**Autonomous sailing surface drone**

**Who and why**
- A marine research group needs a quiet, uncrewed vessel that follows a track for weeks and records whales. It builds the boats itself and changes them between experiments.

**What it is**
- A 17 m solar-electric sailing proa: one main hull and one outrigger float.
- Two boats a year.

**Limits**
- Beam up to 5 m, draught up to 1.8 m with everything under the hull, height above water up to 6.5 m.
- Empty mass up to 1,300 kg. Payload 1,000 kg, carried inside.

**Performance**
- 2 knots for 24 hours on stored energy alone.
- 48 V DC, 4.5 kW in all.
- Torques to provide: 35 N m at the propeller, 200 N m at the rudder, 140 N m to trim the sail.
- Rudder and sail hold their angle without power.

**Listening and watching**
- Tell where a call comes from, in depth as well as round the compass.
- Sound sensors at least 5 m from the propeller; no gear whine in the water.
- A camera at least 3.5 m above the water.

**Sea and weather**
- Salt water, sun and constant motion.
- Stay upright in a steady 15 m/s wind from either side.
- Steering survives surfing at 8 knots.
- Electrics protected to IP67.

**Safety and service**
- A stop on deck and one by radio, both independent of the computers. Pumps and communications stay on.
- Batteries can be changed without cutting the hull.

**Cost**
- Middle of the range: cost matters, but less than a boat lost at sea.

**Making**
- The group has a general prototype workshop and buys from job shops for machining, casting, moulding, sheet metal, joinery, printing and electronics. Nobody within reach laminates composites.

---

**What the sea asks of a narrow boat**

I start with stability, because a 17 m hull 0.85 m wide has almost none of its own. In 15 m/s of wind the dynamic pressure is 138 Pa. A sail of 3.1 m² set broadside, with a drag coefficient of 1.2, then pushes with about 510 N, 3.7 m above the middle of the underwater body: 1.9 kN m. Hull side, mast and dome bring the total to about 3.8 kN m.

Wind from starboard presses the float down, and its buoyancy resists. Wind from port lifts it, and then only weight helps. An empty float of some 35 kg, 2.79 m out, gives 1.0 kN m and the boat goes over. Lead would cure that, but it would count in the empty mass and sink the float all the time. I put a 1.5 m tank in the middle of the float and fill it with 190 l of sea water. Afloat it weighs almost nothing. Lifted clear, 230 kg × 9.81 × 2.79 m = 6.3 kN m. Pressed under, the float still has about 0.2 m³ to spare, or 5.6 kN m.

On the other side, a hollow pod of about 0.8 m³ stands 0.6 m out from the deckhouse, as reserve buoyancy against a knockdown to starboard.

**A hull that can be formed**

Laminate would be lighter and stiffer, but nobody here can lay it. Welded 3 mm aluminium weighs 8.1 kg/m², and 7.5 mm ASA weighs 8.0. The aluminium would need many narrow strakes for this round shape, and long welds pull thin plate out of line. So I vacuum form ASA. The hull splits along its centre plane and at 5.9, 10.76 and 15.4 m: eight shells, none longer than 5.9 m, each with 1.5° of draft at the seam. ASA rings 20 mm thick back the cross seams, with a plywood bulkhead between each pair.

Wave bending is mild: 21 kN × 17 m / 30 = 12 kN m, under 2 MPa in the oval section. Local stiffness matters more, so 12 mm plywood frames stand along the hull, and three webs 380 mm apart back the flat bow.

The payload stands on two aluminium bars, 38.1 × 19.05 mm, that pass through six floor frames. Each carries 4.9 kN through four M8 threads. The worst span is 358 mm and sees about 106 N m, or 58 MPa at a hole.

**Carrying the float**

With the float in the air, each foot and the leg or strut above it hang about 1.2 kN on their beam. I double that for waves. Both beams are 101.6 × 4.76 mm 6061 tube, bent cold.

The after beam is bolted between lugs and stays on a 12.7 mm deck plate. From the stay to the leg is 2.64 m, so 3.2 kN m gives 95 MPa, or 190 doubled. That is under the 240 MPa at which 6061-T6 yields, and no weld softens the tube there.

The forward beam is welded at its root, so the same stress would be too much. A brace 170 mm lower carries the root moment as push and pull, and joins the beam about 1.8 m out.

The float's forward foot lies 1.56 m abaft this beam, so a bent strut bridges the gap. In a 76.2 mm tube the weld at its foot might see 100 MPa or more in waves, about all that softened 6061 holds. So I bend it from the beams' 101.6 mm tube, as gently as the after beam's knee (450 mm radius); this tube takes the same moment at 100 × 18.0 / 33.5 = 54 MPa (section moduli in cm³). At its outer bolt it sees 45 MPa, 90 doubled. It also twists the forward beam by 1.2 × 1.56 = 1.9 kN m, still to be worked out at the root welds.

**One axis for the sail**

A soft sail needs sheets, a winch and someone to clear them. A rigid wing, 0.88 m by 3.51 m, needs one rotation. I pivot it 150 mm behind its nose, close to the centre of lift. Broadside to 15 m/s it wants about 510 N × 0.29 m = 148 N m.

The gearmotor gives 7 N m at 67 rpm. A 50:1 worm at about 40% efficiency turns that into 140 N m at 8°/s, with 211 N m at peak. The 4.1° lead angle holds without power. The price is that a wing without power cannot feather itself, so after a stop the boat can sail on. A spring-closed clutch under the wing, fed from the pumps' supply and opened by either stop without the computers, must let it swing into the wind; its damping has to be worked out so that anyone on deck has time to get clear.

The wing sits on a stainless tube, 69.7 mm outside and 57.15 mm inside, in two acetal bushes. At 15 m/s the tube sees 1.07 kN m, or 59 MPa.

**Steering and a quiet drive**

At 8 knots the 300 × 750 mm rudder can make about 1.95 kN. With 0.38 m to the lower bush that is 740 N m, or 138 MPa in a 38 mm stainless stock. A self-locking 2 kN actuator pushes a 150 mm tiller. The lever shrinks to 117 mm at the worse end of travel, which still gives 233 N m. Limit switches act at 35° and solid pillars at 38°.

A geared motor would be smaller, but at 4,400 rpm a 20-tooth pinion sings at 1.5 kHz, where whales call. I put a frameless motor directly on the shaft, in a turned aluminium pod cooled by the sea. It turns a 400 mm propeller.

A towed hydrophone line would foul that propeller and say little about depth. Instead, four hydrophones lie on a level cross under a fin, and a fifth hangs below them. The nearest is about 5.7 m from the propeller.

Rudder, pod strut and fin are cut from one extruded section. At two boats a year a die is hard to justify, so three pieces share it.

**Energy, wiring and service**

Two bought 48 V, 200 Ah packs hold 19.2 kWh. Ten solar modules add 980 W at best. Controllers, pumps, antennas and the camera head are bought too. Power cables run to port and hydrophone cables to starboard, to keep hum out of the recordings.

The stop button and the radio's relay each open the motor contactor's coil circuit. The button also cuts the supply to rudder and wing drives. Pumps and radio stay on.

Assembly starts with the three after starboard shells in a cradle. Bulkheads, floors, batteries, the electronics rack and the steering go in while the side is open, then three port shells close it. The bow is glued up apart and added. The decks are welded as one unit and bonded on. Motor pod, fin, beams, float, solar deck, mast and wing bolt on afterwards.

A battery base, 710 × 440 mm, passes a 740 × 500 mm hatch. The hatches lie under the solar deck, so its eight screws come out first.

**The check**

- Length 17 m, beam 4.47 m (limit 5), draught 1.52 m (1.8), height 5.55 m to the whip aerial (6.5): met.
- Empty mass: I budgeted 1,050 kg, but the pieces as drawn add up to nearer 1,150. Met on paper (limit 1,300); to be weighed.
- Payload 1,000 kg: met as a static load. The rails carry it at 58 MPa, against a yield of 240, and the hull displaces about 2.3 t at its loaded line. What waves add at the floors' glue has to be worked out. The bay is only 0.7 m long and lies ahead of the last hatch, so a full load must be dense and come in pieces; the group must say if that will do.
- 24 hours at 2 knots: the batteries allow 800 W. I estimate 150 N of drag, some 310 W at half efficiency, plus 150 W for electronics. To be tested. Sun alone will not sustain it day after day; the wing must help. Weeks at sea: not shown until a daily energy sum includes it.
- 48 V: met. The converters can take about 500 W, so the controller must cap the motor near 4 kW input to stay within 4.5 kW. Then 35 N m comes at about 1,000 rpm.
- Rudder torque: met, 233 N m for 200. Propeller: 35 N m, if the motor's maker confirms it. Wing: not shown; 140 N m rests on a guessed efficiency and bush friction takes some, so it needs a stronger gearmotor. Holding without power: met at rest; whether the wing's worm creeps under constant motion is to be tested.
- Direction in depth and 5 m spacing: met. Gear whine: none from the propeller drive, but the rudder actuator and the wing's gearmotor are geared and run now and then; to be tested. Camera at 4.2 m: met.
- 15 m/s from either side: met for steady wind. By 18 m/s the margin is gone, so the wing must be feathered before then.
- Surfing at 8 knots: met for the stock, at 138 MPa against a yield of 205; the bonded tube that holds its bushes is to be tested.
- IP67: to be tested. A bare interface board would rely on a tight hull, yet the hull carries pumps because it may leak; so the board has a sealed IP67 box of its own, with sockets in the lid. The batteries, fuse box, converters, motor and solar controllers, autopilot, recorder, radio and rudder actuator are specified without that rating; they must get it or a box.
- Both stops: not met under sail until the wing has its clutch; otherwise to be tested.
- Battery change: met.
- Salt water and sun: not shown. The only anode sits on the propeller nut; pod, fin and rudder need their own, and the ASA's ageing is to be tested.
- Cost: not costed; it needs quotes.

Three more weak spots remain. ASA grows more than aluminium: over the 4 m deck and 30 °C that is about 8 mm, so the deck needs a thick elastic bond. The shells give it an edge only 7.5 mm wide; its thickness, and a ledge to widen it, have to be worked out against the pull of mast and after beam. Both beams and the strut, with their welds, still need a fatigue sum and a load test, as the waves' share is an estimate. And the boat has AIS but no navigation lights yet; they must be added before night work. Their places have to be worked out so that the turning wing never hides them, and their cables need sealed ways through the bulkheads.

The wing's clutch and stronger gearmotor, the deck's thick bond, the missing IP67 ratings or boxes, the further anodes and the lights are not yet in the model that follows. The clutch, the gearmotor, the bond and the IP67 protection hold up its release. The anodes and lights can be added while the hull is being built.

design.py (build123d, millimetres) builds the pieces and their assembly, and ends with product, the parts list, where each made piece names the folder of its shop programs. Part 1 of 4:

FILE: design.py
"""Autonomous sailing surface drone: a 17 m solar-electric proa that listens to whales.

Boat coordinates: x from the stern to the bow, y to port, z up from the loaded water line.
"""
import math
from functools import cache
from typing import NamedTuple

from build123d import *


# ---- Hull
LENGTH, WALL, DRAFT, BOND = 17000, 7.5, 1.5, 0.1
TRIM = 0.09  # a shell ends this far short of its seam, for the glue
# Lines: x, half breadth, keel, deck, drop of the widest line, fullness
HULL_LINES = (
    (0, 170, 340, 810, 0, 0.10),
    (1500, 290, 30, 865, -40, 0.12),
    (4500, 400, -270, 925, -80, 0.13),
    (8500, 425, -350, 960, -90, 0.13),
    (12500, 380, -330, 980, -80, 0.13),
    (15500, 225, -250, 985, -50, 0.22),
    (LENGTH, 58, -150, 985, -30, 0.35))
WIDEST_X = 8500
SEAMS = (5900, 10760, 15400)  # each side is four shells, bonded over joint rings
STERN_R, STEM_R, STEM_TOP, FACET_RUN, FACET_RISE = 130, 32, 445, 430, 540
HOUSE_AFT, HOUSE_FORE, HOUSE_NOSE, HOUSE_HALF, HOUSE_TOP, HOUSE_R, COVE_R = 6400, 10130, 10390, 400, 1130, 35, 35
HOUSE_RAKE, HOUSE_SWEEP, HOUSE_DRAFT = 0.26, 0.72, 0.07  # slopes of its after face, its V front and its draft
POD_OUT, POD_FOOT, POD_FLARE, POD_WALL, POD_DRAFT, POD_R = 1000, 545, 0.64, 6, 0.05, 50
POD_RIBS, POD_BREATHER = (7200, 8200, 9200), (7700, 1050)  # the pod breathes into the hull
PEDESTAL_AFT, PEDESTAL_FORE, PEDESTAL_TOP, PEDESTAL_R = 10920, 11770, 1330, 65
PEDESTAL_HALF, PEDESTAL_LEAN, PEDESTAL_COVE = 130, 15, 50

# ---- Bulkheads, frames, rails and hatches
PLY, RING, FRAME_DEPTH, FLOOR_Z, BREATHER = 12, 20, 65, -80, 3
RING_PLAY = 0.6  # a bulkhead at a seam stands free of the shells, between two joint rings
FLANK_BOND = 0.3  # glue line between the saddle frames and the pedestal's flanks
STERN_BULKHEAD_X, RUDDER_FRAME_X, SADDLE_FRAMES = 1120, 2150, (11350, 11690)
RING_FRAMES = {"Motor frame": 2950, "After frame": 4500, "Mast frame": 6460, "Fore frame": 13100, "Bow frame": 14750}
FLOOR_FRAMES = {"Beam frame": 6900, "Rack frame": 7970, "Battery frame": 8850, "Payload frame": 9730, "Bay frame": 10080, "Rail end frame": 10450}
FORE_BULKHEADS = {"Wing bulkhead": 12200, "Fore bulkhead": 14100}
BOW_WEB_PITCH = 380  # the flat sides of the bow bear on three webs when it buries in a wave
BOW_WEBS = {f"{place} bow web": SEAMS[2] + k * BOW_WEB_PITCH for k, place in enumerate(("After", "Middle", "Fore"), 1)}
RAIL_X0, RAIL_L, RAIL_W, RAIL_H, RAIL_Y, RAIL_Z = 6870, 3600, 38.1, 19.05, 200, -130  # the rails pass through the floors
MANHOLE, MANHOLE_Z, MANHOLE_R = 450, 440, 100
HATCH_L, HATCH_W, HATCH_R, COVER_T = 740, 500, 40, 3.04
COVER_HOLE = 7  # for M6, ISO 273 coarse
GASKET_W, GASKET_T, COAMING_W, COAMING_T = 15, 14, 20, 9.53  # a cover seats on its coaming, and squeezes the foam inside it by a third
TRANSIT_AT, TRANSIT_D, TRANSIT_PCD = (170, 60), 75, 38
PUMP_AT, PUMP_EAR, PUMP_REACH, PUMP_PLATE, PUMP_PAD = (0, -200), 55, 65, 5, (150, 40, PLY)
OUTLET_D, HOSE_BORE, HOSE_D, BARB_L = 26, 19, 25, 30
DECK_SEAM, DECK_T, MAST_DECK_T, BEARER_H = 7020, 4.76, 12.7, 150
VENT_Y, VENT_Z, GLAND_BOX_X, STOP_X, TOW_EYE_Z = -215, 1000, 10610, 10812, 900
TOW_PLATE = (40, 20, 120)

# ---- Solar deck
BAR, BAR_WALL, HEAVY_WALL, ARM, SOLAR_T, SOLAR_TOP = 38.1, 1.6, 3.175, 25.4, 1.52, 1245
BAY, BAYS_X0, SOLAR_AFT, CREST_Y, SOLAR_TAB = 880, 7060, 6850, 130, 150
BARS_X = [BAYS_X0 + k * BAY for k in range(4)]
FLAP_W, FLAP_DROP, FLAP_ARM_L = 560, 16, 526  # the port row slopes away
MODULE_L, MODULE_W, MODULE_T, POST_D, POST_YS = 840, 540, 2.5, 22.225, (-345, 60)
MODULE_LEAD, MODULE_LEAD_D = (0, -130), 30  # its junction box passes through the plate

# ---- Mast, dome and camera
MAST_X, MAST_D, MAST_WALL, MAST_RAKE = 6630, 152.4, 3.175, 20
FLANGE_L, FLANGE_W, FLANGE_T, MAST_BORE, GROMMET_D, WEEP_D = 300, 280, 12.7, 100, 32, 6
PLATE_T, HEAD_L, HEAD_W, HEAD_BOLTS = 6.35, 400, 220, ((120, 70), (120, -70), (250, 70), (250, -70))
DOME_X, DOME_Z, DOME_L, DOME_R, DOME_EGG, DOME_FLAT, DOME_WALL, DOME_SINK = 8030, 5030, 1420, 380, 0.2, 320, 3.8, 12
DOME_FLAT_R = 60
DOME_FLOOR, DOME_CABLE, DOME_CABLE_D, SATCOM, GNSS = (400, 180), 20, 30, (300, 125), (125, 70)  # places from the mast head
BRACKET_Z, CAMERA_AT, WIND_AT, WHIP_AT, MAST_HOLE_Z = 4545, (7870, -370), (7715, -390), (7990, -420), 3960
CAMERA_PCD, CAMERA_BASE_H, CAMERA_TILT_DROP, CAMERA_D, AERIAL_THREAD = 110, 100, 300, 170, 25.4  # aerial mounts are 1"-14

BEAM_D, BEAM_WALL, LUG_T = 101.6, 4.76, 9.53
BEAM_SLEEVE = (25.4, 25.5)  # bar and hole of the sleeves that keep bolts from crushing the tubes
ARCH_X, ARCH_Y, ARCH_Z, ARCH_RISE = 6940, -680, 1270, 25
ARCH_ROOT, ARCH_R, ARCH_SHOULDER, ARCH_KNEE_R = 750, 2350, 600, 450
ARCH_BOLTS, STAY_ANGLE, STAY_W, STAY_T = (400, 480), 4, 45, 12.7
SPAR_X, SPAR_Z, SPAR_ROOT, SPAR_R, SPAR_ARC, SPAR_TIP = 11500, 1170, 450, 3800, 29, 880
BRACE_DROP, BRACE_R, BRACE_LAP, BRACE_SIDE = 170, 1200, 3, BEAM_D
ROOT_T, ROOT_BOLTS = 19.05, ((80, 75), (-120, 75), (80, -170), (-120, -70))
SADDLE_YS, SADDLE_LEG, SADDLE_T = (-215, 115), 100, 9.53
FAIRING_L, FAIRING_WALL, FAIRING_RIB_X = 1300, 3, 420
FAIRING_LINES = ((0, 100, -85, 150, 0, 0.15), (650, 78, -76, 108, 0, 0.07), (FAIRING_L, 59, -158, -34, 0, 0))
TIP_L, TIP_SPIGOT = 90, 25
STRUT_D, STRUT_SLOPE, STRUT_R, CHEEK_BOLTS = BEAM_D, 21, ARCH_KNEE_R, (110, 330)  # the beams' tube, bent like the after beam's knee
WEEP_EDGE = 14  # strut and fairing are open at the top, and drain this far from their lower ends
FLOAT_L, FLOAT_WALL, FLOAT_LEG, FLOAT_DECK, FLOAT_END_R = 4600, 4, 1500, 160, 30
FLOAT_LINES = ((-2300, 60, -90, 120, 0, 0.3), (-1500, 150, -215, FLOAT_DECK, -10, 0.28), (0, 180, -270, 170, -15, 0.25),
               (1500, 150, -215, FLOAT_DECK, -10, 0.28), (2300, 60, -90, 120, 0, 0.3))
TANK_L, FILLER_D = 1500, 38  # its middle holds 190 l of sea water, which keeps it down in a wind from port
FLOAT_PLATE, FLOAT_BOLTS = (220, 127), (170, 76)

# ---- Feet under the hull
FOOT_PLATE, FOOT_BOLTS, FOOT_T, BACKING_T, FOOT_BORE = (320, 120.65), (270, 84), 9.53, 31.75, 30
FOOT_RING, FOOT_GROOVE = (40, 4), (5.5, 3.1)  # O-ring round the cable bore: bore and cord; its groove: width and depth
CHOCK_OUT, CHOCK_IN = 5, 20  # the chocks' flat faces, outside and inside the skin
FOIL_CHORD, FOIL_THICK, FOIL_WALL, FOIL_AXIS, FOIL_WEBS = 300, 0.17, 3.5, 75, (200, 270)  # one section for rudder, strut and fin

# ---- Rudder
RUDDER_X, RUDDER_RANGE, RUDDER_STOP, RUDDER_SPAN, RUDDER_PINS = 1500, 35, 38, 750, (280, 380)
STOCK_D, STOCK_PLAY, STOCK_FOOT, STOCK_TOP, PIN_D = 38, 0.04, -420, 463, 12
TRUNK_D, TRUNK_BORE, TRUNK_FOOT, TRUNK_HOLE, TRUNK_NECK, TRUNK_SHOULDER = 60.325, 41.275, 5, 50, 58, 60
BUSH_D, BUSH_L, BUSH_FLANGE, SEAL_D, SEAL_H = 45, 30, 3, 52, 7  # shaft seal DIN 3760 38 x 52 x 7
SHELF_Z, SHELF_T, SHELF_YS, SHELF_LEG, SHELF_BOLT_YS = 430, 4.76, (-100, 210), 75, (-60, 170)
TILLER_L, TILLER_T, TILLER_HUB, TILLER_END, THRUST_T = 150, 29, 35, 18, 3
PILLAR_D, PILLAR_H, PILLAR_ORBIT, ACTUATOR_L, EYE_T = 25.4, 36, 85, 480, 19
EYE_SHOULDER, EYE_THREAD_L, EYE_PLAY = 30, 16, 0.04  # shoulder screw ISO 7379 12 x 30, f9
EYE_SINK = 10  # its shoulder stands this deep in an H7 seat in the tiller and in the anchor
ANCHOR_L, ANCHOR_END, ANCHOR_SCREWS = 101.6, 13, (25, 75)
SENSOR_EAR, SENSOR_NOSE, SENSOR_H, MAGNET_D, MAGNET_H = 24, 14, 14, 10, 3

# ---- Motor pod; z runs aft from the front of the housing
POD_X, POD_STRUT, CAN_D, CAN_BORE, CAN_STOCK_BORE, CAN_L, CAN_FLAT = 2700, 280, 170, 150, 146.05, 320, 81
SPIGOT_L, CAP_SCREW_Z, ORING_Z, ORING_CORD, ORING_ROOT, ORING_GROOVE = 22, 8, 17, 3, 145.2, 4
NOSE_FLOOR, TAIL_L, TAIL_D, RETAINER_T, RETAINER_PCD = 14, 110, 68, 4.76, 72
STATOR_Z, STATOR_L, STATOR_BORE, ROTOR_SEAT, SHAFT_BAR = 27, 100, 100, 30, 31.75
BEARING_BORE, BEARING_D, BEARING_W, BEARING_PROUD = 25, 52, 15, 0.3  # 6205 and 7205; the pair stands proud of its seat for the retainer
SEAL_SEAT, POD_SEAL_D, OIL_ROOM = 22, 40, 8  # shaft seals DIN 3760 22 x 40 x 7
PROP_D, PROP_PITCH, PROP_HUB_L = 400, 240, 60
TAPER, TAPER_L, PROP_THREAD = 0.1, 55, 14  # propeller shaft end ISO 4566, 22: taper 1 in 10, M14 x 1.5
JOURNAL_FIT = 0.01  # ground journals are k5
ROTOR_KEY, PROP_KEY = (8, 7, 50, 4), (6, 6, 40, 3.5)  # DIN 6885 A: width, height, length, depth in the shaft

# ---- Hydrophone array
FIN_X, FIN_SPAN, HUB, HUB_H, HUB_BORE, HUB_PORT = 8900, 700, 63.5, 80, 25, 20
BOOM_D, BOOM_WALL, BOOM_L, DROP_L, PHONE_D, PHONE_L, MOUNT_L = 38.1, 4.76, 750, 300, 22, 110, 40

# ---- Wing; z from the top of the pedestal plate
WING_X, WING_CHORD, WING_THICK, WING_NOSE, WING_FOOT, WING_SPAN, WING_WALL, WING_POSE = 11590, 880, 0.15, 150, 320, 3510, 3, 90
WING_RIBS, RIB_T, WING_SPAR_D, WING_SPAR_WALL = 5, 9, 76.2, 3.175
PEDESTAL_T, WING_GLAND, WING_DRAIN = 9.53, (-470, -80), (-400, 0)
STUB_SPIGOT = 69.1  # a slip fit in the drawn tube of the spar
STUB_D, STUB_BORE, STUB_FOOT, STUB_TOP, PLUG_H, WHEEL_PIN_D = 69.7, 57.15, -352, 720, 7, 10
SOCKET_D, SOCKET_BORE, SOCKET_NECK, SOCKET_FOOT, SOCKET_PCD, PILOT_H = 101.6, 76.2, 96, -362, 93, 3
WING_BUSH_D, WING_BUSH_L, WING_BUSH_FLANGE, WING_BUSH_COLLAR, STEP_Z = 78, 50, 4, 84, -320
STEP_YS, STEP_LEG, STEP_BOLT_DROP, STEP_STRIP_Y = (-165, 95), 60, 28, -90  # the step is bolted through both frames into a shelf strip each
MODULE, WHEEL_TEETH, WORM_PITCH_D, WHEEL_FACE, BACKLASH, WORM_L = 2.5, 50, 35, 25, 0.3, 56
WHEEL_HUB, WORM_Z, WORM_NECK, WORM_JOURNAL, WORM_BEARING_D, WORM_BEARING_W = 88, 41.5, 26, 20, 47, 14  # 6204
TANG, TANG_L, GEARMOTOR_L, SHIM_T, END_FLOAT = 6.35, 9, 320, 1.21, 0.3
CASE_HALF, CASE_BACK, CASE_H, CASE_POCKET, CASE_FLOOR, CASE_R = 74, 112, 72, 134, 6, 25
CASE_SCREWS, COVER_SIDE, COVER_SCREWS = ((60, 56), (-60, 56), (60, -45), (-60, -45)), 60, 44
SKIRT_D, SKIRT_FOOT, SKIRT_BOLT_Z, WING_SPAR_FOOT = 101.6, 82, 190, 100

# ---- Batteries and rack
BATTERY_XS, BATTERY_SIZE, BATTERY_FEET = (8410, 9290), (640, 440, 260), 680
RACK_X, RACK_L, RACK_W, RACK_T, RACK_SCREWS_X = 7490, 820, 480, 4.76, 780
EAR, EAR_T, SOCKET_PITCH, SOCKET_H = 12, 3, 22, 10
# Name: place on the rack, body, number of sockets
RACK_UNITS = {
    "Motor controller": ((-260, 150), (180, 120, 60), 4),
    "Contactor": ((-70, 150), (76, 66, 75), 3),
    "Fuse box": ((80, 150), (130, 110, 50), 10),
    "Solar controller": ((265, 150), (130, 120, 55), 5),
    "Drive converter": ((-280, 10), (120, 80, 40), 2),
    "Electronics converter": ((-100, 10), (120, 80, 40), 5),
    "Autopilot": ((290, 10), (110, 80, 35), 5),
    "Recorder": ((-260, -150), (180, 120, 50), 7),
    "Mission computer": ((-10, -150), (180, 120, 55), 6),
    "Radio": ((230, -150), (140, 110, 45), 6)}
BOARD_AT, BOARD_L, BOARD_W, BOARD_T, BOARD_EDGE, BOARD_Z = (95, 5), 150, 100, 1.6, 5, 14
BOX_SIZE, BOX_FLOOR, BOX_LID = (180, 112, 50), 4, 5  # the board's sealed box; its lid carries the sockets
# The board's plugs: place of the middle of each
BOARD_PLUGS = {"supply": (-55, 41), "rudder": (-36, 41), "wing": (-17, 41), "pumps": (25, 41), "coil": (55, 41),
               "stop": (55, -41), "wing sensor": (36, -41), "rudder sensor": (17, -41), "autopilot": (-30, -41)}

CLEAR = {3: 3.4, 4: 4.5, 5: 5.5, 6: 6.6, 8: 9, 10: 11, 12: 13.5, 16: 17.5}
PITCH = {3: 0.5, 4: 0.7, 5: 0.8, 6: 1, 8: 1.25, 10: 1.5, 12: 1.75, 14: 1.5, 16: 2, 20: 1.5, 25: 1.5, 32: 1.5, AERIAL_THREAD: AERIAL_THREAD / 14}
TAP_DRILL = {3: 2.5, 4: 3.3, 5: 4.2, 6: 5, 8: 6.8, 10: 8.5, 12: 10.2, 16: 14, 20: 18.5, 32: 30.5}
UP = (Align.CENTER, Align.CENTER, Align.MIN)
DOWN = (Align.CENTER, Align.CENTER, Align.MAX)


def sin(angle):
    return math.sin(math.radians(angle))


def cos(angle):
    return math.cos(math.radians(angle))


def tan(angle):
    return math.tan(math.radians(angle))


def facing(point, direction):
    """A place whose z axis runs along direction."""
    return Plane(point, z_dir=direction).location


def corners(length, width):
    return [(i * length / 2, j * width / 2) for i in (-1, 1) for j in (-1, 1)]


def circle_of(diameter, count, start=0):
    return [(diameter / 2 * cos(start + k * 360 / count), diameter / 2 * sin(start + k * 360 / count)) for k in range(count)]


def chamfered(outline):
    """The (radius, z) points of an outline of (diameter, z) corners; a third number chamfers that corner."""
    points = []
    for k, (d, z, *size) in enumerate(outline):
        here = Vector(d / 2, z)
        neighbours = [Vector(p[0] / 2, p[1]) for p in (outline[k - 1], outline[(k + 1) % len(outline)])]
        points += [here + (other - here).normalized() * size[0] for other in neighbours] if size else [here]
    return points


def turned(*outline, arc=0):
    """A body of revolution about z. An arc of that radius may close its outline."""
    points = chamfered(outline)
    with BuildPart() as body:
        with BuildSketch(Plane.XZ):
            with BuildLine():
                Polyline(points, close=not arc)
                if arc:
                    RadiusArc(points[0], points[-1], arc)
            make_face()
        revolve(axis=Axis.Z)
    return body.part


# ---- Faired surfaces

def faired(lines, x):
    """Half breadth, keel, deck, drop and fullness at x, on the fair curves through the lines."""
    weights = [math.prod((x - other[0]) / (row[0] - other[0]) for other in lines if other is not row) for row in lines]
    return [sum(weight * row[i] for weight, row in zip(weights, lines)) for i in range(1, 6)]


def skin_point(lines, x, angle):
    """A point of the port side: the angle runs from -90 at the keel to 90 on deck."""
    half, keel, deck, drop, full = faired(lines, x)
    c, s = cos(angle), sin(angle)
    y = half * c * (1 + full * s * s)
    return Vector(x, y, (keel + deck) / 2 + ((deck - keel) / 2 - y * tan(DRAFT)) * s * (1 + full * c * c) + drop * c * c)


def skin_normal(lines, x, angle):
    point = skin_point(lines, x, angle)
    return (skin_point(lines, x, angle + 0.01) - point).cross(skin_point(lines, x + 1, angle) - point).normalized()


def inner_point(lines, x, angle, inset):
    point, normal = skin_point(lines, x, angle), skin_normal(lines, x, angle)
    across = Vector(0, normal.Y, normal.Z)
    return point - across * (inset / across.dot(across))


def station(lines, x, inset):
    """The port section at x, inset from the skin, and carried a little past the centre plane."""
    angles = list(range(-100, 101, 10))
    points = [inner_point(lines, x, angle, inset) for angle in angles]
    return Wire([Edge.make_spline(points, parameters=angles), Edge.make_line(points[-1], points[0])])


@cache
def lofted(lines, x0, x1, inset, stations=8):
    return Solid.make_loft([station(lines, x0 + (x1 - x0) * k / (stations - 1), inset) for k in range(stations)])


def behind(body, point, normal, inset=0):
    """What lies behind a plane, or further behind it by inset."""
    normal = Vector(normal).normalized()
    return body.split(Plane(Vector(point) - normal * inset, z_dir=normal), Keep.BOTTOM)


def port_half(body, trim=0):
    return behind(body, (0, 0, 0), (0, -1, 0), trim)


def rounded_end(body, x, way, radius, inset):
    """Cuts a loft off at x, with draft, and rounds the edge."""
    body = behind(body, (x, 0, 0), (way, 0.1, 0), inset)
    end = body.faces().sort_by(Axis.X)[0 if way < 0 else -1]
    return body.fillet(radius - inset, [end.edges().sort_by(SortBy.LENGTH)[-1]])


def faceted(planes, radius, inset):
    """The convex body behind all the planes (point, normal), with rounded edges."""
    body = Solid.make_box(LENGTH, 4000, 4000, Plane((0, -2000, -2000)))
    for point, normal in planes:
        body = behind(body, point, normal, inset)
    return body.fillet(radius - inset, body.edges()) if radius else body


def frame_face(lines, x, inset):
    """The whole section at x as a flat face: x to port, y up."""
    half = Plane.YZ.offset(x).to_local_coords(port_half(Face(station(lines, x, inset))))
    curve = half.edges().sort_by(SortBy.LENGTH)[-1]
    face = Face(Wire([curve, curve.mirror(Plane.YZ)]))
    return face if face.normal_at().Z > 0 else -face


def hull_face(x, thickness, inset=WALL + BOND):
    """The hull's inside, at the narrower face of a frame that begins at x."""
    return frame_face(HULL_LINES, x + thickness * (x > WIDEST_X), inset)


def deck_z(x):
    return faired(HULL_LINES, x)[2]


def keel_plane(x):
    """A plane that touches the keel at x, its z pointing inboard."""
    z0, z, z1 = (faired(HULL_LINES, x + step)[1] for step in (-1, 0, 1))
    along = Vector(2, 0, z1 - z0)
    return Plane((x, 0, z), x_dir=along, z_dir=along.cross(Vector(0, 1, 0)))


def foil_side(chord, thick, nose, inset, sink, stretch):
    """Points along one side of a NACA four-digit section with a blunt tail: nose toward +x, the axis at the origin."""
    def point(t):
        s = t * t
        half = 5 * thick * chord * (0.2969 * t - 0.126 * s - 0.3516 * s ** 2 + 0.2843 * s ** 3 - 0.098 * s ** 4)
        return Vector(nose - s * chord, half - sink)

    steps = [(1 + stretch) * k / 20 for k in range(21)]
    return [point(t) + (point(t + 1e-4) - point(t - 1e-4 * (t > 0))).normalized().rotate(Axis.Z, 90) * inset for t in steps]


def foil_face(chord, thick, nose, inset=0, sink=0, stretch=0):
    """The section as a face, inset from its skin; sink takes that much off each half at the centre plane."""
    points = foil_side(chord, thick, nose, inset, sink, stretch)
    curve = Edge.make_spline(points, parameters=list(range(len(points))))
    low = [Vector(p.X, -chord) for p in (points[-1], points[0])]
    half = port_half(Face(Wire([curve, *Wire.make_polygon([points[-1], *low, points[0]], close=False).edges()])))
    side = [edge for edge in half.edges() if edge.center().Y > 0.01]
    face = Face(Wire(side + [edge.mirror(Plane.XZ) for edge in side])).clean()
    return face if face.normal_at().Z > 0 else -face


def tube_path(moves):
    """A bender's path in the XY plane: a number feeds along x, (angle, radius) bends toward y."""
    with BuildLine() as path:
        point, heading = Vector(0, 0), Vector(1, 0)
        for move in moves:
            run = JernArc(point, heading, move[1], move[0]) if isinstance(move, tuple) else Line(point, point + heading * move)
            point, heading = run @ 1, run % 1
    return path.wire()


def path_end(moves):
    """The place at the end of a path: z along the tube, x square to the plane of its bends."""
    path = tube_path(moves)
    return Plane(path @ 1, x_dir=(0, 0, 1), z_dir=path % 1).location


def bent_tube(diameter, wall, moves):
    with BuildPart() as tube:
        with BuildSketch(Plane.YZ):
            Circle(diameter / 2)
            Circle(diameter / 2 - wall, mode=Mode.SUBTRACT)
        sweep(path=tube_path(moves))
    return tube.part


def link_outline(hub_r, end_r, length):
    """Two circles and their tangents, from the origin along y."""
    taper = math.degrees(math.asin((hub_r - end_r) / length))
    with BuildSketch() as outline:
        Circle(hub_r)
        with Locations((0, length)):
            Circle(end_r)
        hub, end = (Vector(r * cos(taper), y + r * sin(taper)) for r, y in ((hub_r, 0), (end_r, length)))
        Polygon(hub, end, (-end.X, end.Y), (-hub.X, hub.Y), align=None)
    return outline.face()


def pipe(outside, bore, length):
    with BuildPart() as tube:
        Cylinder(outside / 2, length, align=UP)
        Cylinder(bore / 2, length, align=UP, mode=Mode.SUBTRACT)
    return tube.part


class Bore(NamedTuple):
    """A drilled hole. A tapped one has depth of full thread and is drilled three pitches deeper."""
    start: VectorLike
    way: VectorLike
    d: float
    depth: float
    kind: str = "plain"  # or tapped
    countersink: float = 0

    def room(self):
        mouth = Plane(self.start, z_dir=self.way)
        room = Solid.make_cylinder(self.d / 2, self.depth, mouth)
        if self.kind == "tapped":
            room += Solid.make_cylinder(TAP_DRILL[self.d] / 2, self.depth + 3 * PITCH[self.d], mouth)
        if self.countersink:
            room += Solid.make_cone(self.countersink / 2, 0, self.countersink / 2, mouth)
        return room


def with_bores(blank, bores):
    with BuildPart() as piece:
        add(blank)
        add([bore.room() for bore in bores], mode=Mode.SUBTRACT)
    return piece.part


# ---- Places

POD_KEEL, FIN_KEEL = keel_plane(POD_X), keel_plane(FIN_X)
FLOAT_TOP = Plane((FLOAT_LEG, 0, FLOAT_DECK), x_dir=(1, 0, 0), z_dir=(0, 0, -1))
FOOT_Z = -CHOCK_OUT - FOOT_T
DECK_TOP, MAST_DECK_TOP, RAIL_TOP = HOUSE_TOP + DECK_T, HOUSE_TOP + MAST_DECK_T, RAIL_Z + RAIL_H
HATCH_XS = [x + BAY / 2 for x in BARS_X[:-1]]
AFT_BULKHEAD_X, MID_BULKHEAD_X, BOW_BULKHEAD_X = (seam - PLY / 2 for seam in SEAMS)
BULKHEADS = {"Stern bulkhead": STERN_BULKHEAD_X, "After bulkhead": AFT_BULKHEAD_X, "Midship bulkhead": MID_BULKHEAD_X, **FORE_BULKHEADS,
             "Collision bulkhead": BOW_BULKHEAD_X}
FRAMES = {"Rudder frame": RUDDER_FRAME_X, **RING_FRAMES, **FLOOR_FRAMES, "After saddle frame": SADDLE_FRAMES[0], "Fore saddle frame": SADDLE_FRAMES[1]}
JOINT_RINGS = {"After shell ring": AFT_BULKHEAD_X - RING, "Midship after ring": AFT_BULKHEAD_X + PLY, "Midship fore ring": MID_BULKHEAD_X - RING,
               "Fore shell after ring": MID_BULKHEAD_X + PLY, "Fore shell fore ring": BOW_BULKHEAD_X - RING, "Bow shell ring": BOW_BULKHEAD_X + PLY}
OUTLET_XS = (SEAMS[0] - 200, SEAMS[0] + 200, SEAMS[1] + 200)

ARCH = Plane((ARCH_X, ARCH_Y, ARCH_Z), x_dir=(0, cos(ARCH_RISE), sin(ARCH_RISE)), z_dir=(-1, 0, 0)).location
ARCH_BENDS = (ARCH_ROOT, (2 * ARCH_RISE, ARCH_R), ARCH_SHOULDER, (90 - ARCH_RISE, ARCH_KNEE_R))
ARCH_KNEE = (ARCH * path_end(ARCH_BENDS)).position
LEG_FOOT_Z = FLOAT_DECK - FOOT_Z
ARCH_MOVES = (*ARCH_BENDS, ARCH_KNEE.Z - LEG_FOOT_Z)
FLOAT = Pos(ARCH_X + FLOAT_LEG, ARCH_KNEE.Y, 0)
STAY_POINT, STAY_SLOPE = path_end((ARCH_ROOT, (STAY_ANGLE, ARCH_R))).position, ARCH_RISE - STAY_ANGLE
STAY_WAY, STAY_HEAD = Vector(0, -sin(STAY_SLOPE), cos(STAY_SLOPE)), (ARCH * Pos(STAY_POINT)).position
ARCH_SPOTS = [*(Vector(x, 0) for x in ARCH_BOLTS), STAY_POINT]

ROOT_WAY = Vector(0, cos(PEDESTAL_LEAN), sin(PEDESTAL_LEAN))
ROOT = Plane((SPAR_X, PEDESTAL_HALF + (PEDESTAL_TOP - SPAR_Z) * tan(PEDESTAL_LEAN), SPAR_Z), x_dir=(-1, 0, 0), z_dir=ROOT_WAY)
SPAR = Plane(ROOT.origin + ROOT_WAY * ROOT_T, x_dir=ROOT_WAY, z_dir=(-1, 0, 0)).location
FAIRING, BRACE = SPAR * Rot(90, 0, 0), SPAR * Pos(0, BRACE_DROP, -BRACE_SIDE)
SPAR_MOVES = (SPAR_ROOT, (SPAR_ARC, SPAR_R), SPAR_TIP)
BRACE_ARC = math.degrees(math.acos(1 - BRACE_DROP / (SPAR_R - BRACE_R)))  # it comes up alongside the spar, tangent to it
BRACE_MOVES = (SPAR_ROOT + (SPAR_R - BRACE_R) * sin(BRACE_ARC), (BRACE_ARC, BRACE_R), (BRACE_LAP, SPAR_R))
SPAR_END, SPAR_FALL = (SPAR * path_end(SPAR_MOVES)).position, SPAR_ARC - PEDESTAL_LEAN
SPAR_WAY = Vector(0, cos(SPAR_FALL), -sin(SPAR_FALL))
STRUT_FOOT = FLOAT.position + Vector(FLOAT_LEG, 0, LEG_FOOT_Z)
STRUT_SKEW = math.degrees(math.asin(tan(STRUT_SLOPE) * tan(SPAR_FALL)))  # so that the strut meets the spar squarely
STRUT_REACH = (SPAR_X - STRUT_FOOT.X) / cos(STRUT_SKEW)
STRUT_HEAD = SPAR_END - SPAR_WAY * ((SPAR_END.Y - STRUT_FOOT.Y - STRUT_REACH * sin(STRUT_SKEW)) / cos(SPAR_FALL))
STRUT_RUN = (STRUT_REACH - STRUT_R * (1 - sin(STRUT_SLOPE))) / cos(STRUT_SLOPE)
STRUT_LEG = STRUT_HEAD.Z - LEG_FOOT_Z - STRUT_R * cos(STRUT_SLOPE) - STRUT_RUN * sin(STRUT_SLOPE)
STRUT_MOVES = (STRUT_LEG, (90 - STRUT_SLOPE, STRUT_R), STRUT_RUN - BEAM_D / 2 - 1)
STRUT = Plane(STRUT_FOOT, x_dir=(0, 0, 1), z_dir=(-sin(STRUT_SKEW), cos(STRUT_SKEW), 0)).location
STRUT_WAY = Vector(cos(STRUT_SLOPE) * cos(STRUT_SKEW), cos(STRUT_SLOPE) * sin(STRUT_SKEW), sin(STRUT_SLOPE))
CHEEKS = Plane(STRUT_HEAD, x_dir=-STRUT_WAY, z_dir=SPAR_WAY).location

MAST_FOOT_Z = MAST_DECK_TOP + FLANGE_T
HEAD_Z = DOME_Z - DOME_FLAT - PLATE_T
MAST_L = (HEAD_Z - MAST_FOOT_Z) / cos(MAST_RAKE)
FLANGE_BOLTS = [(x, y) for x in (-120, 0, 120) for y in (-115, 115)]


def mast_x(z):
    return MAST_X + (z - MAST_FOOT_Z) * tan(MAST_RAKE)


HEAD_X = mast_x(HEAD_Z)
DOME_FLOOR_Z = DOME_Z - DOME_FLAT + DOME_WALL + BOND
MAST = Pos(MAST_X, 0, MAST_FOOT_Z) * Rot(0, MAST_RAKE, 0)
MAST_HOLE = (MAST_HOLE_Z - MAST_FOOT_Z) / cos(MAST_RAKE)

TRUNK_TOP = SHELF_Z + 3
TILLER_Z = TRUNK_TOP + THRUST_T
TILLER_TAPER = math.degrees(math.asin((TILLER_HUB - TILLER_END) / TILLER_L))
PILLAR_ANGLE = RUDDER_STOP - TILLER_TAPER + math.degrees(math.asin((TILLER_HUB + PILLAR_D / 2) / PILLAR_ORBIT))
STOP_PILLARS = [(side * PILLAR_ORBIT * sin(PILLAR_ANGLE), PILLAR_ORBIT * cos(PILLAR_ANGLE)) for side in (-1, 1)]
SHELF_SCREWS = [*STOP_PILLARS, *((ACTUATOR_L + x, TILLER_L) for x in ANCHOR_SCREWS)]
PILLAR_TOP = SHELF_Z + PILLAR_H
BLADE_TOP = TRUNK_FOOT - BUSH_FLANGE - 1 - COVER_T

CAN = POD_KEEL.location * Plane((CAN_L / 2, 0, FOOT_Z - POD_STRUT - CAN_FLAT), x_dir=(0, 0, 1), z_dir=(-1, 0, 0)).location
THRUST_Z, TAIL_END = CAN_L - SPIGOT_L - BEARING_PROUD, CAN_L + TAIL_L
LOCK_NUT_Z, PROP_Z = THRUST_Z + 2 * BEARING_W, TAIL_END + 2
ROTOR_KEY_Z, PROP_KEY_Z = STATOR_Z + STATOR_L / 2, PROP_Z + PROP_HUB_L / 2

HUB_Z = FOOT_Z - FIN_SPAN - PLATE_T - HUB_H / 2
ARRAY = FIN_KEEL.location * Pos(0, 0, HUB_Z)
BOOMS = [ARRAY * Rot(0, 0, angle) * Rot(0, 90, 0) * Pos(0, 0, HUB / 2) for angle in (0, 90, 180, 270)]
DROP = ARRAY * Rot(180, 0, 0) * Pos(0, 0, HUB_H / 2)
PHONES = [boom * Pos(0, 0, BOOM_L - MOUNT_L) for boom in BOOMS] + [DROP * Pos(0, 0, DROP_L - MOUNT_L)]
WATER = round(-(PHONES[-1] * Pos(0, 0, PHONE_L)).position.Z, 1)  # the water line above the lowest point
BOAT = Pos(0, 0, WATER)

WING = Pos(WING_X, 0, PEDESTAL_TOP + PEDESTAL_T)
LEAD_ANGLE = math.degrees(math.asin(MODULE / WORM_PITCH_D))
WHEEL_PITCH_D, WORM_LEAD = MODULE * WHEEL_TEETH / cos(LEAD_ANGLE), math.pi * MODULE / cos(LEAD_ANGLE)
WORM_Y = -(WHEEL_PITCH_D + WORM_PITCH_D) / 2
WHEEL_LEAD = math.pi * WHEEL_PITCH_D / tan(LEAD_ANGLE)
WHEEL_FOOT = PILOT_H + WING_BUSH_FLANGE
WHEEL_PIN_Z, LID_TOP = (WHEEL_FOOT + WORM_Z - WHEEL_FACE / 2) / 2, CASE_H + PLATE_T
WORM = WING * Plane((0, WORM_Y, WORM_Z), x_dir=(0, 1, 0), z_dir=(-1, 0, 0)).location

SOLAR_BASE = SOLAR_TOP - SOLAR_T - BAR
SOLAR_SWEEP = math.degrees(math.atan(HOUSE_SWEEP))
FLAP = Pos(0, CREST_Y, SOLAR_TOP - SOLAR_T) * Rot(-FLAP_DROP, 0, 0)
RACK = Pos(RACK_X, 0, RAIL_TOP + RACK_T)


def solar_front(y):
    """The slanted front edge of the solar deck."""
    return BARS_X[-1] + BAR + 10 + (y + POD_OUT) * HOUSE_SWEEP


# ---- Hull shells

SHELL_ENDS = {"after": (0, SEAMS[0]), "midship": SEAMS[:2], "fore": SEAMS[1:], "bow": (SEAMS[2], LENGTH)}
SHELL_TOPS = {"midship": HOUSE_TOP, "fore": PEDESTAL_TOP}
OVERRUN = 60  # the moulds run on past the trim lines


def house_planes():
    return [((HOUSE_AFT, HOUSE_HALF, HOUSE_TOP), (-1, HOUSE_DRAFT, HOUSE_RAKE)), ((HOUSE_FORE, HOUSE_HALF, 0), (1, HOUSE_SWEEP, 0)),
            ((HOUSE_NOSE, 0, 0), (1, HOUSE_DRAFT, 0)), ((0, HOUSE_HALF, 0), (0, 1, 0)), ((0, -100, 0), (0, -1, 0)),
            ((0, 0, HOUSE_TOP + 2 * OVERRUN), (0, HOUSE_DRAFT, 1)), ((0, 0, 250), (0, 0, -1))]


def pedestal_planes():
    return [((PEDESTAL_AFT, PEDESTAL_HALF, PEDESTAL_TOP), (-1, HOUSE_DRAFT, 0)), ((PEDESTAL_FORE, PEDESTAL_HALF, PEDESTAL_TOP), (1, HOUSE_DRAFT, 0)),
            ((0, PEDESTAL_HALF, PEDESTAL_TOP), ROOT_WAY), ((0, -100, 0), (0, -1, 0)),
            ((0, 0, PEDESTAL_TOP + 2 * OVERRUN), (0, HOUSE_DRAFT, 1)), ((0, 0, 700), (0, 0, -1))]


def blended(hull, block, cove, inset):
    """A block stood on the hull, with a cove where they meet."""
    block = behind(block, (0, -20, 0), (0, -1, 0))
    body = behind(hull, (0, -20, 0), (0, -1, 0)) + block
    skin = body.faces().sort_by(SortBy.AREA).filter_by(GeomType.BSPLINE)[-1]
    rim = [edge for face in body.faces() if face.geom_type != GeomType.BSPLINE and face.center().Y > -19 and face.center().Z > 450
           and hull.bounding_box().min.X + 1 < face.center().X < hull.bounding_box().max.X - 1 for edge in face.edges()]
    return body.fillet(cove + inset, [edge for edge in skin.edges() if edge in rim])


@cache
def hull_body(length, inset):
    """The port half of one length of the hull, solid, with its overrun: the shape of its mould."""
    x0, x1 = SHELL_ENDS[length]
    body = lofted(HULL_LINES, x0 - OVERRUN, x1 + (10 if length == "bow" else OVERRUN), inset)
    if length == "after":
        body = rounded_end(body, 0, -1, STERN_R, inset)
    if length == "bow":
        body = behind(body, (LENGTH, 0, 0), (1, HOUSE_DRAFT, 0), inset)
        body = behind(body, (LENGTH, 0, STEM_TOP), (FACET_RISE, FACET_RISE * HOUSE_DRAFT, FACET_RUN), inset)
        body = body.fillet(2 * STEM_R - inset, [min(body.edges(), key=lambda edge: (edge.center() - Vector(LENGTH, 0, STEM_TOP)).length)])
        skin = body.faces().sort_by(SortBy.AREA).filter_by(GeomType.BSPLINE)[-1]
        body = body.fillet(STEM_R - inset, [edge for edge in skin.edges() if edge.center().X > LENGTH - FACET_RUN])
    if length == "midship":
        body = blended(body, faceted(house_planes(), HOUSE_R, inset), COVE_R, inset)
    if length == "fore":
        body = blended(body, faceted(pedestal_planes(), PEDESTAL_R, inset), PEDESTAL_COVE, inset)
    return port_half(body)


@cache
def bare_shell(length):
    x0, x1 = SHELL_ENDS[length]
    skin = port_half(hull_body(length, 0), TRIM)
    for x, way in ((x0, -1), (x1, 1)):
        if x in SEAMS:
            skin = behind(skin, (x, 0, 0), (way, 0, 0), TRIM)
    if length in SHELL_TOPS:
        skin = behind(skin, (0, 0, SHELL_TOPS[length]), (0, 0, 1), TRIM)
    return skin - hull_body(length, WALL)


def foot_holes(plane, bolts, side, bore):
    """Holes through the skin at a foot."""
    spots = [(x, y, CLEAR[12]) for x, y in corners(*bolts) if plane.from_local_coords((x, y)).Y * side > 0] + [(0, 0, bore)] * bool(bore)
    return [Bore(plane.from_local_coords((x, y, -4)), plane.z_dir, d, 30) for x, y, d in spots]


def outlet_place(x):
    """Where a bilge outlet sits on the port side, z pointing out."""
    return facing(skin_point(HULL_LINES, x, 0), skin_normal(HULL_LINES, x, 0))


VENT_WAY = Vector(1, -HOUSE_SWEEP, 0).normalized()
VENT = Plane((HOUSE_FORE + (HOUSE_HALF + VENT_Y) * HOUSE_SWEEP, VENT_Y, VENT_Z), x_dir=(HOUSE_SWEEP, 1, 0), z_dir=VENT_WAY).location
TOW_EYE_WAY = Vector(FACET_RISE, 0, FACET_RUN).normalized()
TOW_EYE = Plane((LENGTH - (TOW_EYE_Z - STEM_TOP) * FACET_RUN / FACET_RISE, 0, TOW_EYE_Z), x_dir=(0, 1, 0), z_dir=TOW_EYE_WAY).location
GLAND_BOX, STOP_BUTTON = (Pos(x, 0, round(deck_z(x)) + CHOCK_OUT) for x in (GLAND_BOX_X, STOP_X))
VENT_STEM, GLAND_BOX_STEM, STOP_STEM, STEM_PLAY = 50, 40, 22, 0.3


def shell_holes(length, side):
    """The holes drilled in one shell. side is 1 for port, -1 for starboard."""
    def at(place, diameter, lift=3):
        plane = Plane(place)
        return Bore(plane.origin + plane.z_dir * lift, -plane.z_dir, diameter, lift + 25)

    x0, x1 = SHELL_ENDS[length]
    holes = [Bore((RUDDER_X, 0, 20), (0, 0, 1), TRUNK_HOLE, 35), at(GLAND_BOX, GLAND_BOX_STEM), at(STOP_BUTTON, STOP_STEM), at(TOW_EYE, CLEAR[16]),
             *foot_holes(POD_KEEL, FOOT_BOLTS, side, FOOT_BORE), *foot_holes(FIN_KEEL, FOOT_BOLTS, side, FOOT_BORE)]
    if side > 0:
        holes += [at(outlet_place(x), OUTLET_D) for x in OUTLET_XS] + [at(ROOT.location * Pos(spot), CLEAR[16]) for spot in ROOT_BOLTS]
    else:
        holes += [at(VENT, VENT_STEM), at(facing((POD_BREATHER[0], -HOUSE_HALF, POD_BREATHER[1]), (0, -1, 0)), 10)]
    return [hole for hole in holes if x0 < Vector(hole.start).X < x1]


def make_shell(length, side):
    return with_bores(bare_shell(length) if side > 0 else bare_shell(length).mirror(Plane.XZ), shell_holes(length, side))


def pod_body(inset, inboard=HOUSE_HALF + 0.1):
    """The side pod, solid, from the plane y = -inboard outward."""
    planes = [((HOUSE_AFT + HOUSE_R, -HOUSE_HALF, HOUSE_TOP), (-1, -HOUSE_DRAFT, HOUSE_RAKE)), ((HOUSE_FORE - 22, -HOUSE_HALF, 0), (1, -HOUSE_SWEEP, 0)),
              ((0, -HOUSE_HALF, HOUSE_TOP - 1), (0, -POD_DRAFT, 1)), ((0, -HOUSE_HALF, POD_FOOT), (0, -POD_FLARE, -1)),
              ((0, -POD_OUT, 0), (0, -1, 0)), ((0, -200, 0), (0, 1, 0))]
    return behind(faceted(planes, POD_R, inset), (0, -inboard, 0), (0, 1, 0))


def make_side_pod():
    with BuildPart() as pod:
        add(pod_body(0))
        add(pod_body(POD_WALL, HOUSE_HALF - 10), mode=Mode.SUBTRACT)
    return pod.part


def make_pod_rib():
    cut = Plane.YZ.offset(POD_RIBS[0])
    outline = cut.to_local_coords(section(pod_body(POD_WALL + 0.1), cut))
    with BuildPart() as rib:
        with BuildSketch():
            add(outline)
            with Locations((-590, 920)):
                Circle(120, mode=Mode.SUBTRACT)
        extrude(amount=PLY, dir=(0, 0, 1))
    return rib.part



SCREW_LINE = GASKET_W + COAMING_W / 2  # from the opening
MANHOLE_SCREWS = [spot for a in (-120, 120) for b in (-1, 1) for spot in ((a, b * (MANHOLE / 2 + SCREW_LINE)), (b * (MANHOLE / 2 + SCREW_LINE), a))]
PILOT = 3.4  # for 4.8 tapping screws
SHELF_BOLT_Z = SHELF_Z - 50
STEP_BOLT_YS, STEP_BOLT_Z = [STEP_STRIP_Y + y for y in SHELF_BOLT_YS], WING.position.Z + STEP_Z - STEP_BOLT_DROP


def make_joint_ring(x):
    with BuildPart() as ring:
        with BuildSketch():
            add(hull_face(x, RING))
            add(hull_face(x, RING, WALL + 45), mode=Mode.SUBTRACT)
        extrude(amount=RING)
    return ring.part


def make_bulkhead(x):
    with BuildPart() as bulkhead:
        with BuildSketch():
            add(hull_face(x, PLY, WALL + (RING_PLAY if x + PLY / 2 in SEAMS else BOND)))
            with Locations((0, round(deck_z(x)) - 75)):
                Circle(BREATHER / 2, mode=Mode.SUBTRACT)
            if x in (AFT_BULKHEAD_X, MID_BULKHEAD_X):
                with Locations((0, MANHOLE_Z)):
                    RectangleRounded(MANHOLE, MANHOLE, MANHOLE_R, mode=Mode.SUBTRACT)
                with Locations(TRANSIT_AT):
                    Circle(TRANSIT_D / 2, mode=Mode.SUBTRACT)
            if x == STERN_BULKHEAD_X:
                with Locations([(y, SHELF_BOLT_Z) for y in SHELF_BOLT_YS]):
                    Circle(CLEAR[8] / 2, mode=Mode.SUBTRACT)
        extrude(amount=PLY)
    return bulkhead.part


def make_frame(x):
    """A ring frame; under the house and the pedestal it runs up to their decks, and some have a level floor."""
    inset = WALL + 0.1
    floor = SHELF_Z if x == RUDDER_FRAME_X else FLOOR_Z if x in FLOOR_FRAMES.values() else None
    with BuildSketch() as opening:
        add(hull_face(x, PLY, WALL + FRAME_DEPTH))
        if floor is not None:
            split(bisect_by=Plane((0, floor, 0), z_dir=(0, 1, 0)))
        if x in SADDLE_FRAMES:
            split(bisect_by=Plane((0, 780, 0), z_dir=(0, -1, 0)))
    with BuildPart() as frame:
        with BuildSketch():
            add(hull_face(x, PLY))
            if HOUSE_AFT < x < HOUSE_FORE:
                with Locations((0, HOUSE_TOP)):
                    Rectangle(2 * (HOUSE_HALF - inset), HOUSE_TOP - 300, align=(Align.CENTER, Align.MAX))
            if x in SADDLE_FRAMES:
                top = PEDESTAL_HALF - (WALL + FLANK_BOND) / cos(PEDESTAL_LEAN)
                foot = top + (PEDESTAL_TOP - 700) * tan(PEDESTAL_LEAN)
                Polygon((foot, 700), (top, PEDESTAL_TOP), (-top, PEDESTAL_TOP), (-foot, 700), align=None)
            add(opening.sketch, mode=Mode.SUBTRACT)
            limber = [(0, faired(HULL_LINES, x)[1] + WALL)]
            if abs(x - FIN_X) < FOOT_PLATE[0] / 2:  # this floor stands over the fin's backing plate
                with Locations((0, FIN_KEEL.from_local_coords((x - FIN_X, 0, CHOCK_IN + BACKING_T + BOND)).Z)):
                    Rectangle(FOOT_PLATE[1] + 2 * BOND, 100, align=(Align.CENTER, Align.MAX), mode=Mode.SUBTRACT)
                hole = inner_point(HULL_LINES, x, -76, WALL)
                limber = [(side * hole.Y, hole.Z) for side in (-1, 1)]
            with Locations(limber):
                Circle(20, mode=Mode.SUBTRACT)
            if floor == FLOOR_Z:
                with Locations((0, RAIL_Z)), GridLocations(2 * RAIL_Y, 0, 2, 1):
                    Rectangle(RAIL_W + 0.6, RAIL_H + 0.5, align=(Align.CENTER, Align.MIN), mode=Mode.SUBTRACT)
            if x == RUDDER_FRAME_X:
                with Locations([(y, SHELF_BOLT_Z) for y in SHELF_BOLT_YS]):
                    Circle(CLEAR[8] / 2, mode=Mode.SUBTRACT)
            if x in SADDLE_FRAMES:
                with Locations([(y, STEP_BOLT_Z) for y in STEP_BOLT_YS]):
                    Circle(CLEAR[8] / 2, mode=Mode.SUBTRACT)
        extrude(amount=PLY)
    return frame.part


def make_pump_pad():
    with BuildPart() as pad:
        with BuildSketch():
            RectangleRounded(*PUMP_PAD[:2], 10)
            with GridLocations(2 * PUMP_EAR, 0, 2, 1):
                Circle(PILOT / 2, mode=Mode.SUBTRACT)
        extrude(amount=PUMP_PAD[2])
    return pad.part


TOW_PLATE_FALL = TOW_PLATE[0] / 2 * HOUSE_DRAFT * TOW_EYE_WAY.X  # its ridge lies in the angle of the two shells
TOW_SECTION = ((0, 0), *((side * TOW_PLATE[0] / 2, -depth) for side, depth in ((-1, TOW_PLATE_FALL), (-1, TOW_PLATE[1]), (1, TOW_PLATE[1]), (1, TOW_PLATE_FALL))))
TOW_BORES = [Bore((0, -TOW_PLATE[1], 0), (0, 1, 0), 16, TOW_PLATE[1] + 5, "tapped")]


def make_tow_plate():
    with BuildPart() as plate:
        with BuildSketch():
            Polygon(*TOW_SECTION, align=None)
        extrude(amount=TOW_PLATE[2] / 2, both=True)
    return with_bores(plate.part, TOW_BORES)


RAIL_TAPS = [RACK_X + side * RACK_SCREWS_X / 2 for side in (-1, 1)] + [x + side * BATTERY_FEET / 2 for x in BATTERY_XS for side in (-1, 1)]
PAYLOAD_X = FLOOR_FRAMES["Bay frame"] + PLY / 2
PAYLOAD_TAPS = [PAYLOAD_X + x for x in (-285, -95, 95, 285)]
RAIL_BORES = [Bore((x - RAIL_X0, 0, RAIL_H), (0, 0, -1), 8, RAIL_H + 3, "tapped") for x in (*RAIL_TAPS, *PAYLOAD_TAPS)]


def make_payload_rail():
    with BuildPart() as rail:
        Box(RAIL_L, RAIL_W, RAIL_H, align=(Align.MIN, Align.CENTER, Align.MIN))
    return with_bores(rail.part, RAIL_BORES)


# ---- Decks and hatches

HATCH_SCREWS = ([(x, side * (HATCH_W / 2 + SCREW_LINE)) for x in (-330, -110, 110, 330) for side in (-1, 1)]
                + [(side * (HATCH_L / 2 + SCREW_LINE), 0) for side in (-1, 1)])
OPENINGS = {"Hatch": (HATCH_L, HATCH_W, HATCH_R, HATCH_SCREWS), "Manhole": (MANHOLE, MANHOLE, MANHOLE_R, MANHOLE_SCREWS)}
POSTS = [(x, y) for x in BARS_X for y in POST_YS]


def make_mast_deck():
    apex = HOUSE_AFT - HOUSE_HALF * HOUSE_DRAFT
    with BuildPart() as deck:
        with BuildSketch() as outline:
            Polygon((apex, 0), (HOUSE_AFT, -HOUSE_HALF), (DECK_SEAM, -HOUSE_HALF), (DECK_SEAM, HOUSE_HALF), (HOUSE_AFT, HOUSE_HALF), align=None)
            fillet(outline.vertices().filter_by_position(Axis.X, HOUSE_AFT - 1, HOUSE_AFT + 1), HOUSE_R)
            with Locations((MAST_X, 0)):
                Circle(TRANSIT_D / 2, mode=Mode.SUBTRACT)
                with Locations(FLANGE_BOLTS):
                    Circle(10 / 2, mode=Mode.SUBTRACT)
        extrude(amount=MAST_DECK_T)
    return deck.part


def make_deck_bearer():
    """Welded under the mast deck and bonded to the face of a frame, it takes the mast's and the beam's moments into the hull."""
    with BuildPart() as bearer:
        with BuildSketch() as outline:
            Rectangle(2 * (HOUSE_HALF - 2 * WALL), BEARER_H, align=(Align.CENTER, Align.MAX))
            fillet(outline.vertices().group_by(Axis.Y)[0], 20)
        extrude(amount=DECK_T)
    return bearer.part


def make_main_deck():
    nose = HOUSE_HALF - (HOUSE_NOSE - HOUSE_FORE) / HOUSE_SWEEP
    with BuildPart() as deck:
        with BuildSketch() as outline:
            Polygon((DECK_SEAM, -HOUSE_HALF), (HOUSE_FORE, -HOUSE_HALF), (HOUSE_NOSE, -nose), (HOUSE_NOSE, nose), (HOUSE_FORE, HOUSE_HALF),
                    (DECK_SEAM, HOUSE_HALF), align=None)
            fillet(outline.vertices().filter_by_position(Axis.X, HOUSE_FORE - 1, LENGTH), HOUSE_R)
            with Locations([(x, 0) for x in HATCH_XS]):
                RectangleRounded(HATCH_L, HATCH_W, HATCH_R, mode=Mode.SUBTRACT)
        extrude(amount=DECK_T)
    return deck.part


def rim_plate(opening, inside, outside, hole, thickness):
    """A ring round an opening, between two distances from its edge; with no inside, a cover."""
    length, width, radius, screws = OPENINGS[opening]
    with BuildPart() as plate:
        with BuildSketch():
            RectangleRounded(length + 2 * outside, width + 2 * outside, radius + outside)
            if inside is not None:
                RectangleRounded(length + 2 * inside, width + 2 * inside, radius + inside, mode=Mode.SUBTRACT)
            if hole:
                with Locations(screws):
                    Circle(hole / 2, mode=Mode.SUBTRACT)
        extrude(amount=thickness)
    return plate.part


def make_coaming(opening):
    return rim_plate(opening, GASKET_W, GASKET_W + COAMING_W, 6, COAMING_T)


def make_cover(opening):
    return rim_plate(opening, None, GASKET_W + COAMING_W, COVER_HOLE, COVER_T)


def make_gasket(opening):
    return rim_plate(opening, 0, GASKET_W, 0, GASKET_T)

# ---- Feet: a plate outside, a plate with blind threads inside, and a chock under each that fits the skin

def foot_plate(size, bolts, bolt_hole, bore, thickness):
    with BuildPart() as plate:
        with BuildSketch():
            RectangleRounded(*size, 20)
            with Locations(corners(*bolts)):
                Circle(bolt_hole / 2, mode=Mode.SUBTRACT)
            if bore:
                Circle(bore / 2, mode=Mode.SUBTRACT)
        extrude(amount=thickness)
    return plate.part


def foot_blank():
    return foot_plate(FOOT_PLATE, FOOT_BOLTS, CLEAR[12], FOOT_BORE, FOOT_T)


def make_foot_plate():
    with BuildPart() as plate:
        add(foot_blank())
        with Locations((0, 0, FOOT_T - FOOT_GROOVE[1])):
            add(pipe(FOOT_RING[0] + 2 * FOOT_GROOVE[0], FOOT_RING[0], FOOT_GROOVE[1]), mode=Mode.SUBTRACT)
    return plate.part


def make_float_plate():
    return foot_plate(FLOAT_PLATE, FLOAT_BOLTS, CLEAR[12], 0, FOOT_T)


def blind_threads(bolts):
    return [Bore((x, y, 0), (0, 0, 1), 12, 19, "tapped") for x, y in corners(*bolts)]


BACKINGS = {"Backing plate": (FOOT_PLATE, [*blind_threads(FOOT_BOLTS), Bore((0, 0, BACKING_T), (0, 0, -1), 32, BACKING_T + 4, "tapped")]),
            "Float backing": (FLOAT_PLATE, blind_threads(FLOAT_BOLTS))}


def make_backing(name):
    size, bores = BACKINGS[name]
    with BuildPart() as backing:
        Box(*size, BACKING_T, align=UP)
    return with_bores(backing.part, bores)


FEET = {"Pod": (HULL_LINES, WALL, POD_KEEL, FOOT_PLATE, FOOT_BOLTS, FOOT_BORE), "Fin": (HULL_LINES, WALL, FIN_KEEL, FOOT_PLATE, FOOT_BOLTS, FOOT_BORE),
        "Float": (FLOAT_LINES, FLOAT_WALL, FLOAT_TOP, FLOAT_PLATE, FLOAT_BOLTS, 0)}


def scribed(blank, lines, wall, plane, inside):
    """A block on that plane, cut to lie against the inside or the outside of the skin."""
    skin = plane.to_local_coords(port_half(lofted(lines, plane.origin.X - 200, plane.origin.X + 200, wall + BOND if inside else -BOND, 4)))
    half = behind(blank, (0, 0, 0), (0, -skin.center().Y, 0))
    with BuildPart() as chock:
        add(half)
        add(skin, mode=Mode.INTERSECT if inside else Mode.SUBTRACT)
        mirror(about=Plane.XZ)
    return chock.part


def make_chock(foot, inside):
    lines, wall, plane, size, bolts, bore = FEET[foot]
    return scribed(Pos(0, 0, 0 if inside else -CHOCK_OUT) * foot_plate(size, bolts, CLEAR[12], bore, CHOCK_IN), lines, wall, plane, inside)


# Level seats for what passes through the skin: place of the flat face, size, bore, inside the hull
PADS = {"Trunk pad": (Pos(RUDDER_X, 0, TRUNK_SHOULDER), (140, 120), TRUNK_HOLE, True), "Box pad": (GLAND_BOX, (170, 110), GLAND_BOX_STEM, False),
        "Button pad": (STOP_BUTTON, (80, 130), STOP_STEM, False)}


def make_pad(name):
    place, size, bore, inside = PADS[name]
    with BuildPart() as blank:
        with BuildSketch():
            RectangleRounded(*size, 20)
            Circle(bore / 2, mode=Mode.SUBTRACT)
        extrude(amount=-2 * CHOCK_IN)
    return scribed(blank.part, HULL_LINES, WALL, Plane(place), inside)


# ---- Solar deck

def box_tube(section, length, start, end):
    """Rectangular tube along x; start and end are the mitres of its ends."""
    width, height, wall = section
    with BuildPart() as tube:
        with BuildSketch(Plane.YZ.offset(-width)):
            RectangleRounded(width, height, 2 * wall)
            RectangleRounded(width - 2 * wall, height - 2 * wall, wall, mode=Mode.SUBTRACT)
        extrude(amount=length + 2 * width)
        split(bisect_by=Plane((0, 0, 0), z_dir=(1, -tan(start), 0)))
        split(bisect_by=Plane((length, 0, 0), z_dir=(-1, tan(end), 0)))
    return tube.part


EDGE_Y, CREST_RAIL_Y = -POD_OUT + BAR / 2, CREST_Y - BAR / 2
CROSS_L = CREST_RAIL_Y - EDGE_Y - BAR
FLAP_L, POST_L = 3 * BAY + BAR, SOLAR_TOP - SOLAR_T - HEAVY_WALL - DECK_TOP
# Section, length, mitre at the start and at the end
SOLAR_BARS = {"Edge rail": ((BAR, BAR, BAR_WALL), solar_front(EDGE_Y) - SOLAR_AFT, 0, SOLAR_SWEEP),
              "Crest rail": ((BAR, BAR, HEAVY_WALL), solar_front(CREST_RAIL_Y) - BAYS_X0 + BAR / 2, 0, SOLAR_SWEEP),
              "Cross bar": ((BAR, BAR, HEAVY_WALL), CROSS_L, 0, 0),
              "Front bar": ((BAR, BAR, BAR_WALL), CROSS_L / cos(SOLAR_SWEEP), -SOLAR_SWEEP, -SOLAR_SWEEP),
              "Flap arm": ((ARM, BAR, HEAVY_WALL), FLAP_ARM_L, FLAP_DROP, 0),
              "Flap rail": ((ARM, ARM, BAR_WALL), FLAP_L, 0, 0)}
# A post passes through the cross bar's lower wall, and is screwed to its upper wall
POST_SCREW_HOLE = 10
CROSS_BORES = [Bore((y - EDGE_Y - BAR / 2, 0, side * BAR / 2), (0, 0, -side), d, 12) for y in POST_YS for side, d in ((1, POST_SCREW_HOLE), (-1, 24))]
POST_BORES = [Bore((0, 0, POST_L), (0, 0, -1), 8, 18, "tapped")]


def make_solar_bar(name):
    bar = box_tube(*SOLAR_BARS[name])
    return with_bores(bar, CROSS_BORES) if name == "Cross bar" else bar


MODULE_YS = [-POD_OUT + 15 + MODULE_W / 2, CREST_Y - 15 - MODULE_W / 2]
DECK_MODULES = [(x, y) for y in MODULE_YS for x in HATCH_XS]
FLAP_MODULES = [(x - HATCH_XS[1], FLAP_W / 2) for x in HATCH_XS]
FRONT_MODULE_AT = (BARS_X[-1] + 200, MODULE_YS[1])
FRONT_MODULE = ((BARS_X[-1] + 20, -POD_OUT + 30), (solar_front(CREST_Y - 15) - 20, CREST_Y - 15), (BARS_X[-1] + 20, CREST_Y - 15))


def make_solar_post():
    with BuildPart() as post:
        Cylinder(POST_D / 2, POST_L, align=UP)
    return with_bores(post.part, POST_BORES)


def make_solar_plate():
    back = BAYS_X0 - BAR / 2
    with BuildPart() as plate:
        with BuildSketch():
            Polygon((SOLAR_AFT, -POD_OUT), (solar_front(-POD_OUT), -POD_OUT), (solar_front(CREST_Y), CREST_Y), (back, CREST_Y),
                    (back, SOLAR_TAB - POD_OUT), (SOLAR_AFT, SOLAR_TAB - POD_OUT), align=None)
            with Locations(POSTS):
                Circle(POST_SCREW_HOLE / 2, mode=Mode.SUBTRACT)
            with Locations(*DECK_MODULES, FRONT_MODULE_AT), Locations(MODULE_LEAD):
                Circle(MODULE_LEAD_D / 2 + 2, mode=Mode.SUBTRACT)
        extrude(amount=SOLAR_T)
    return plate.part
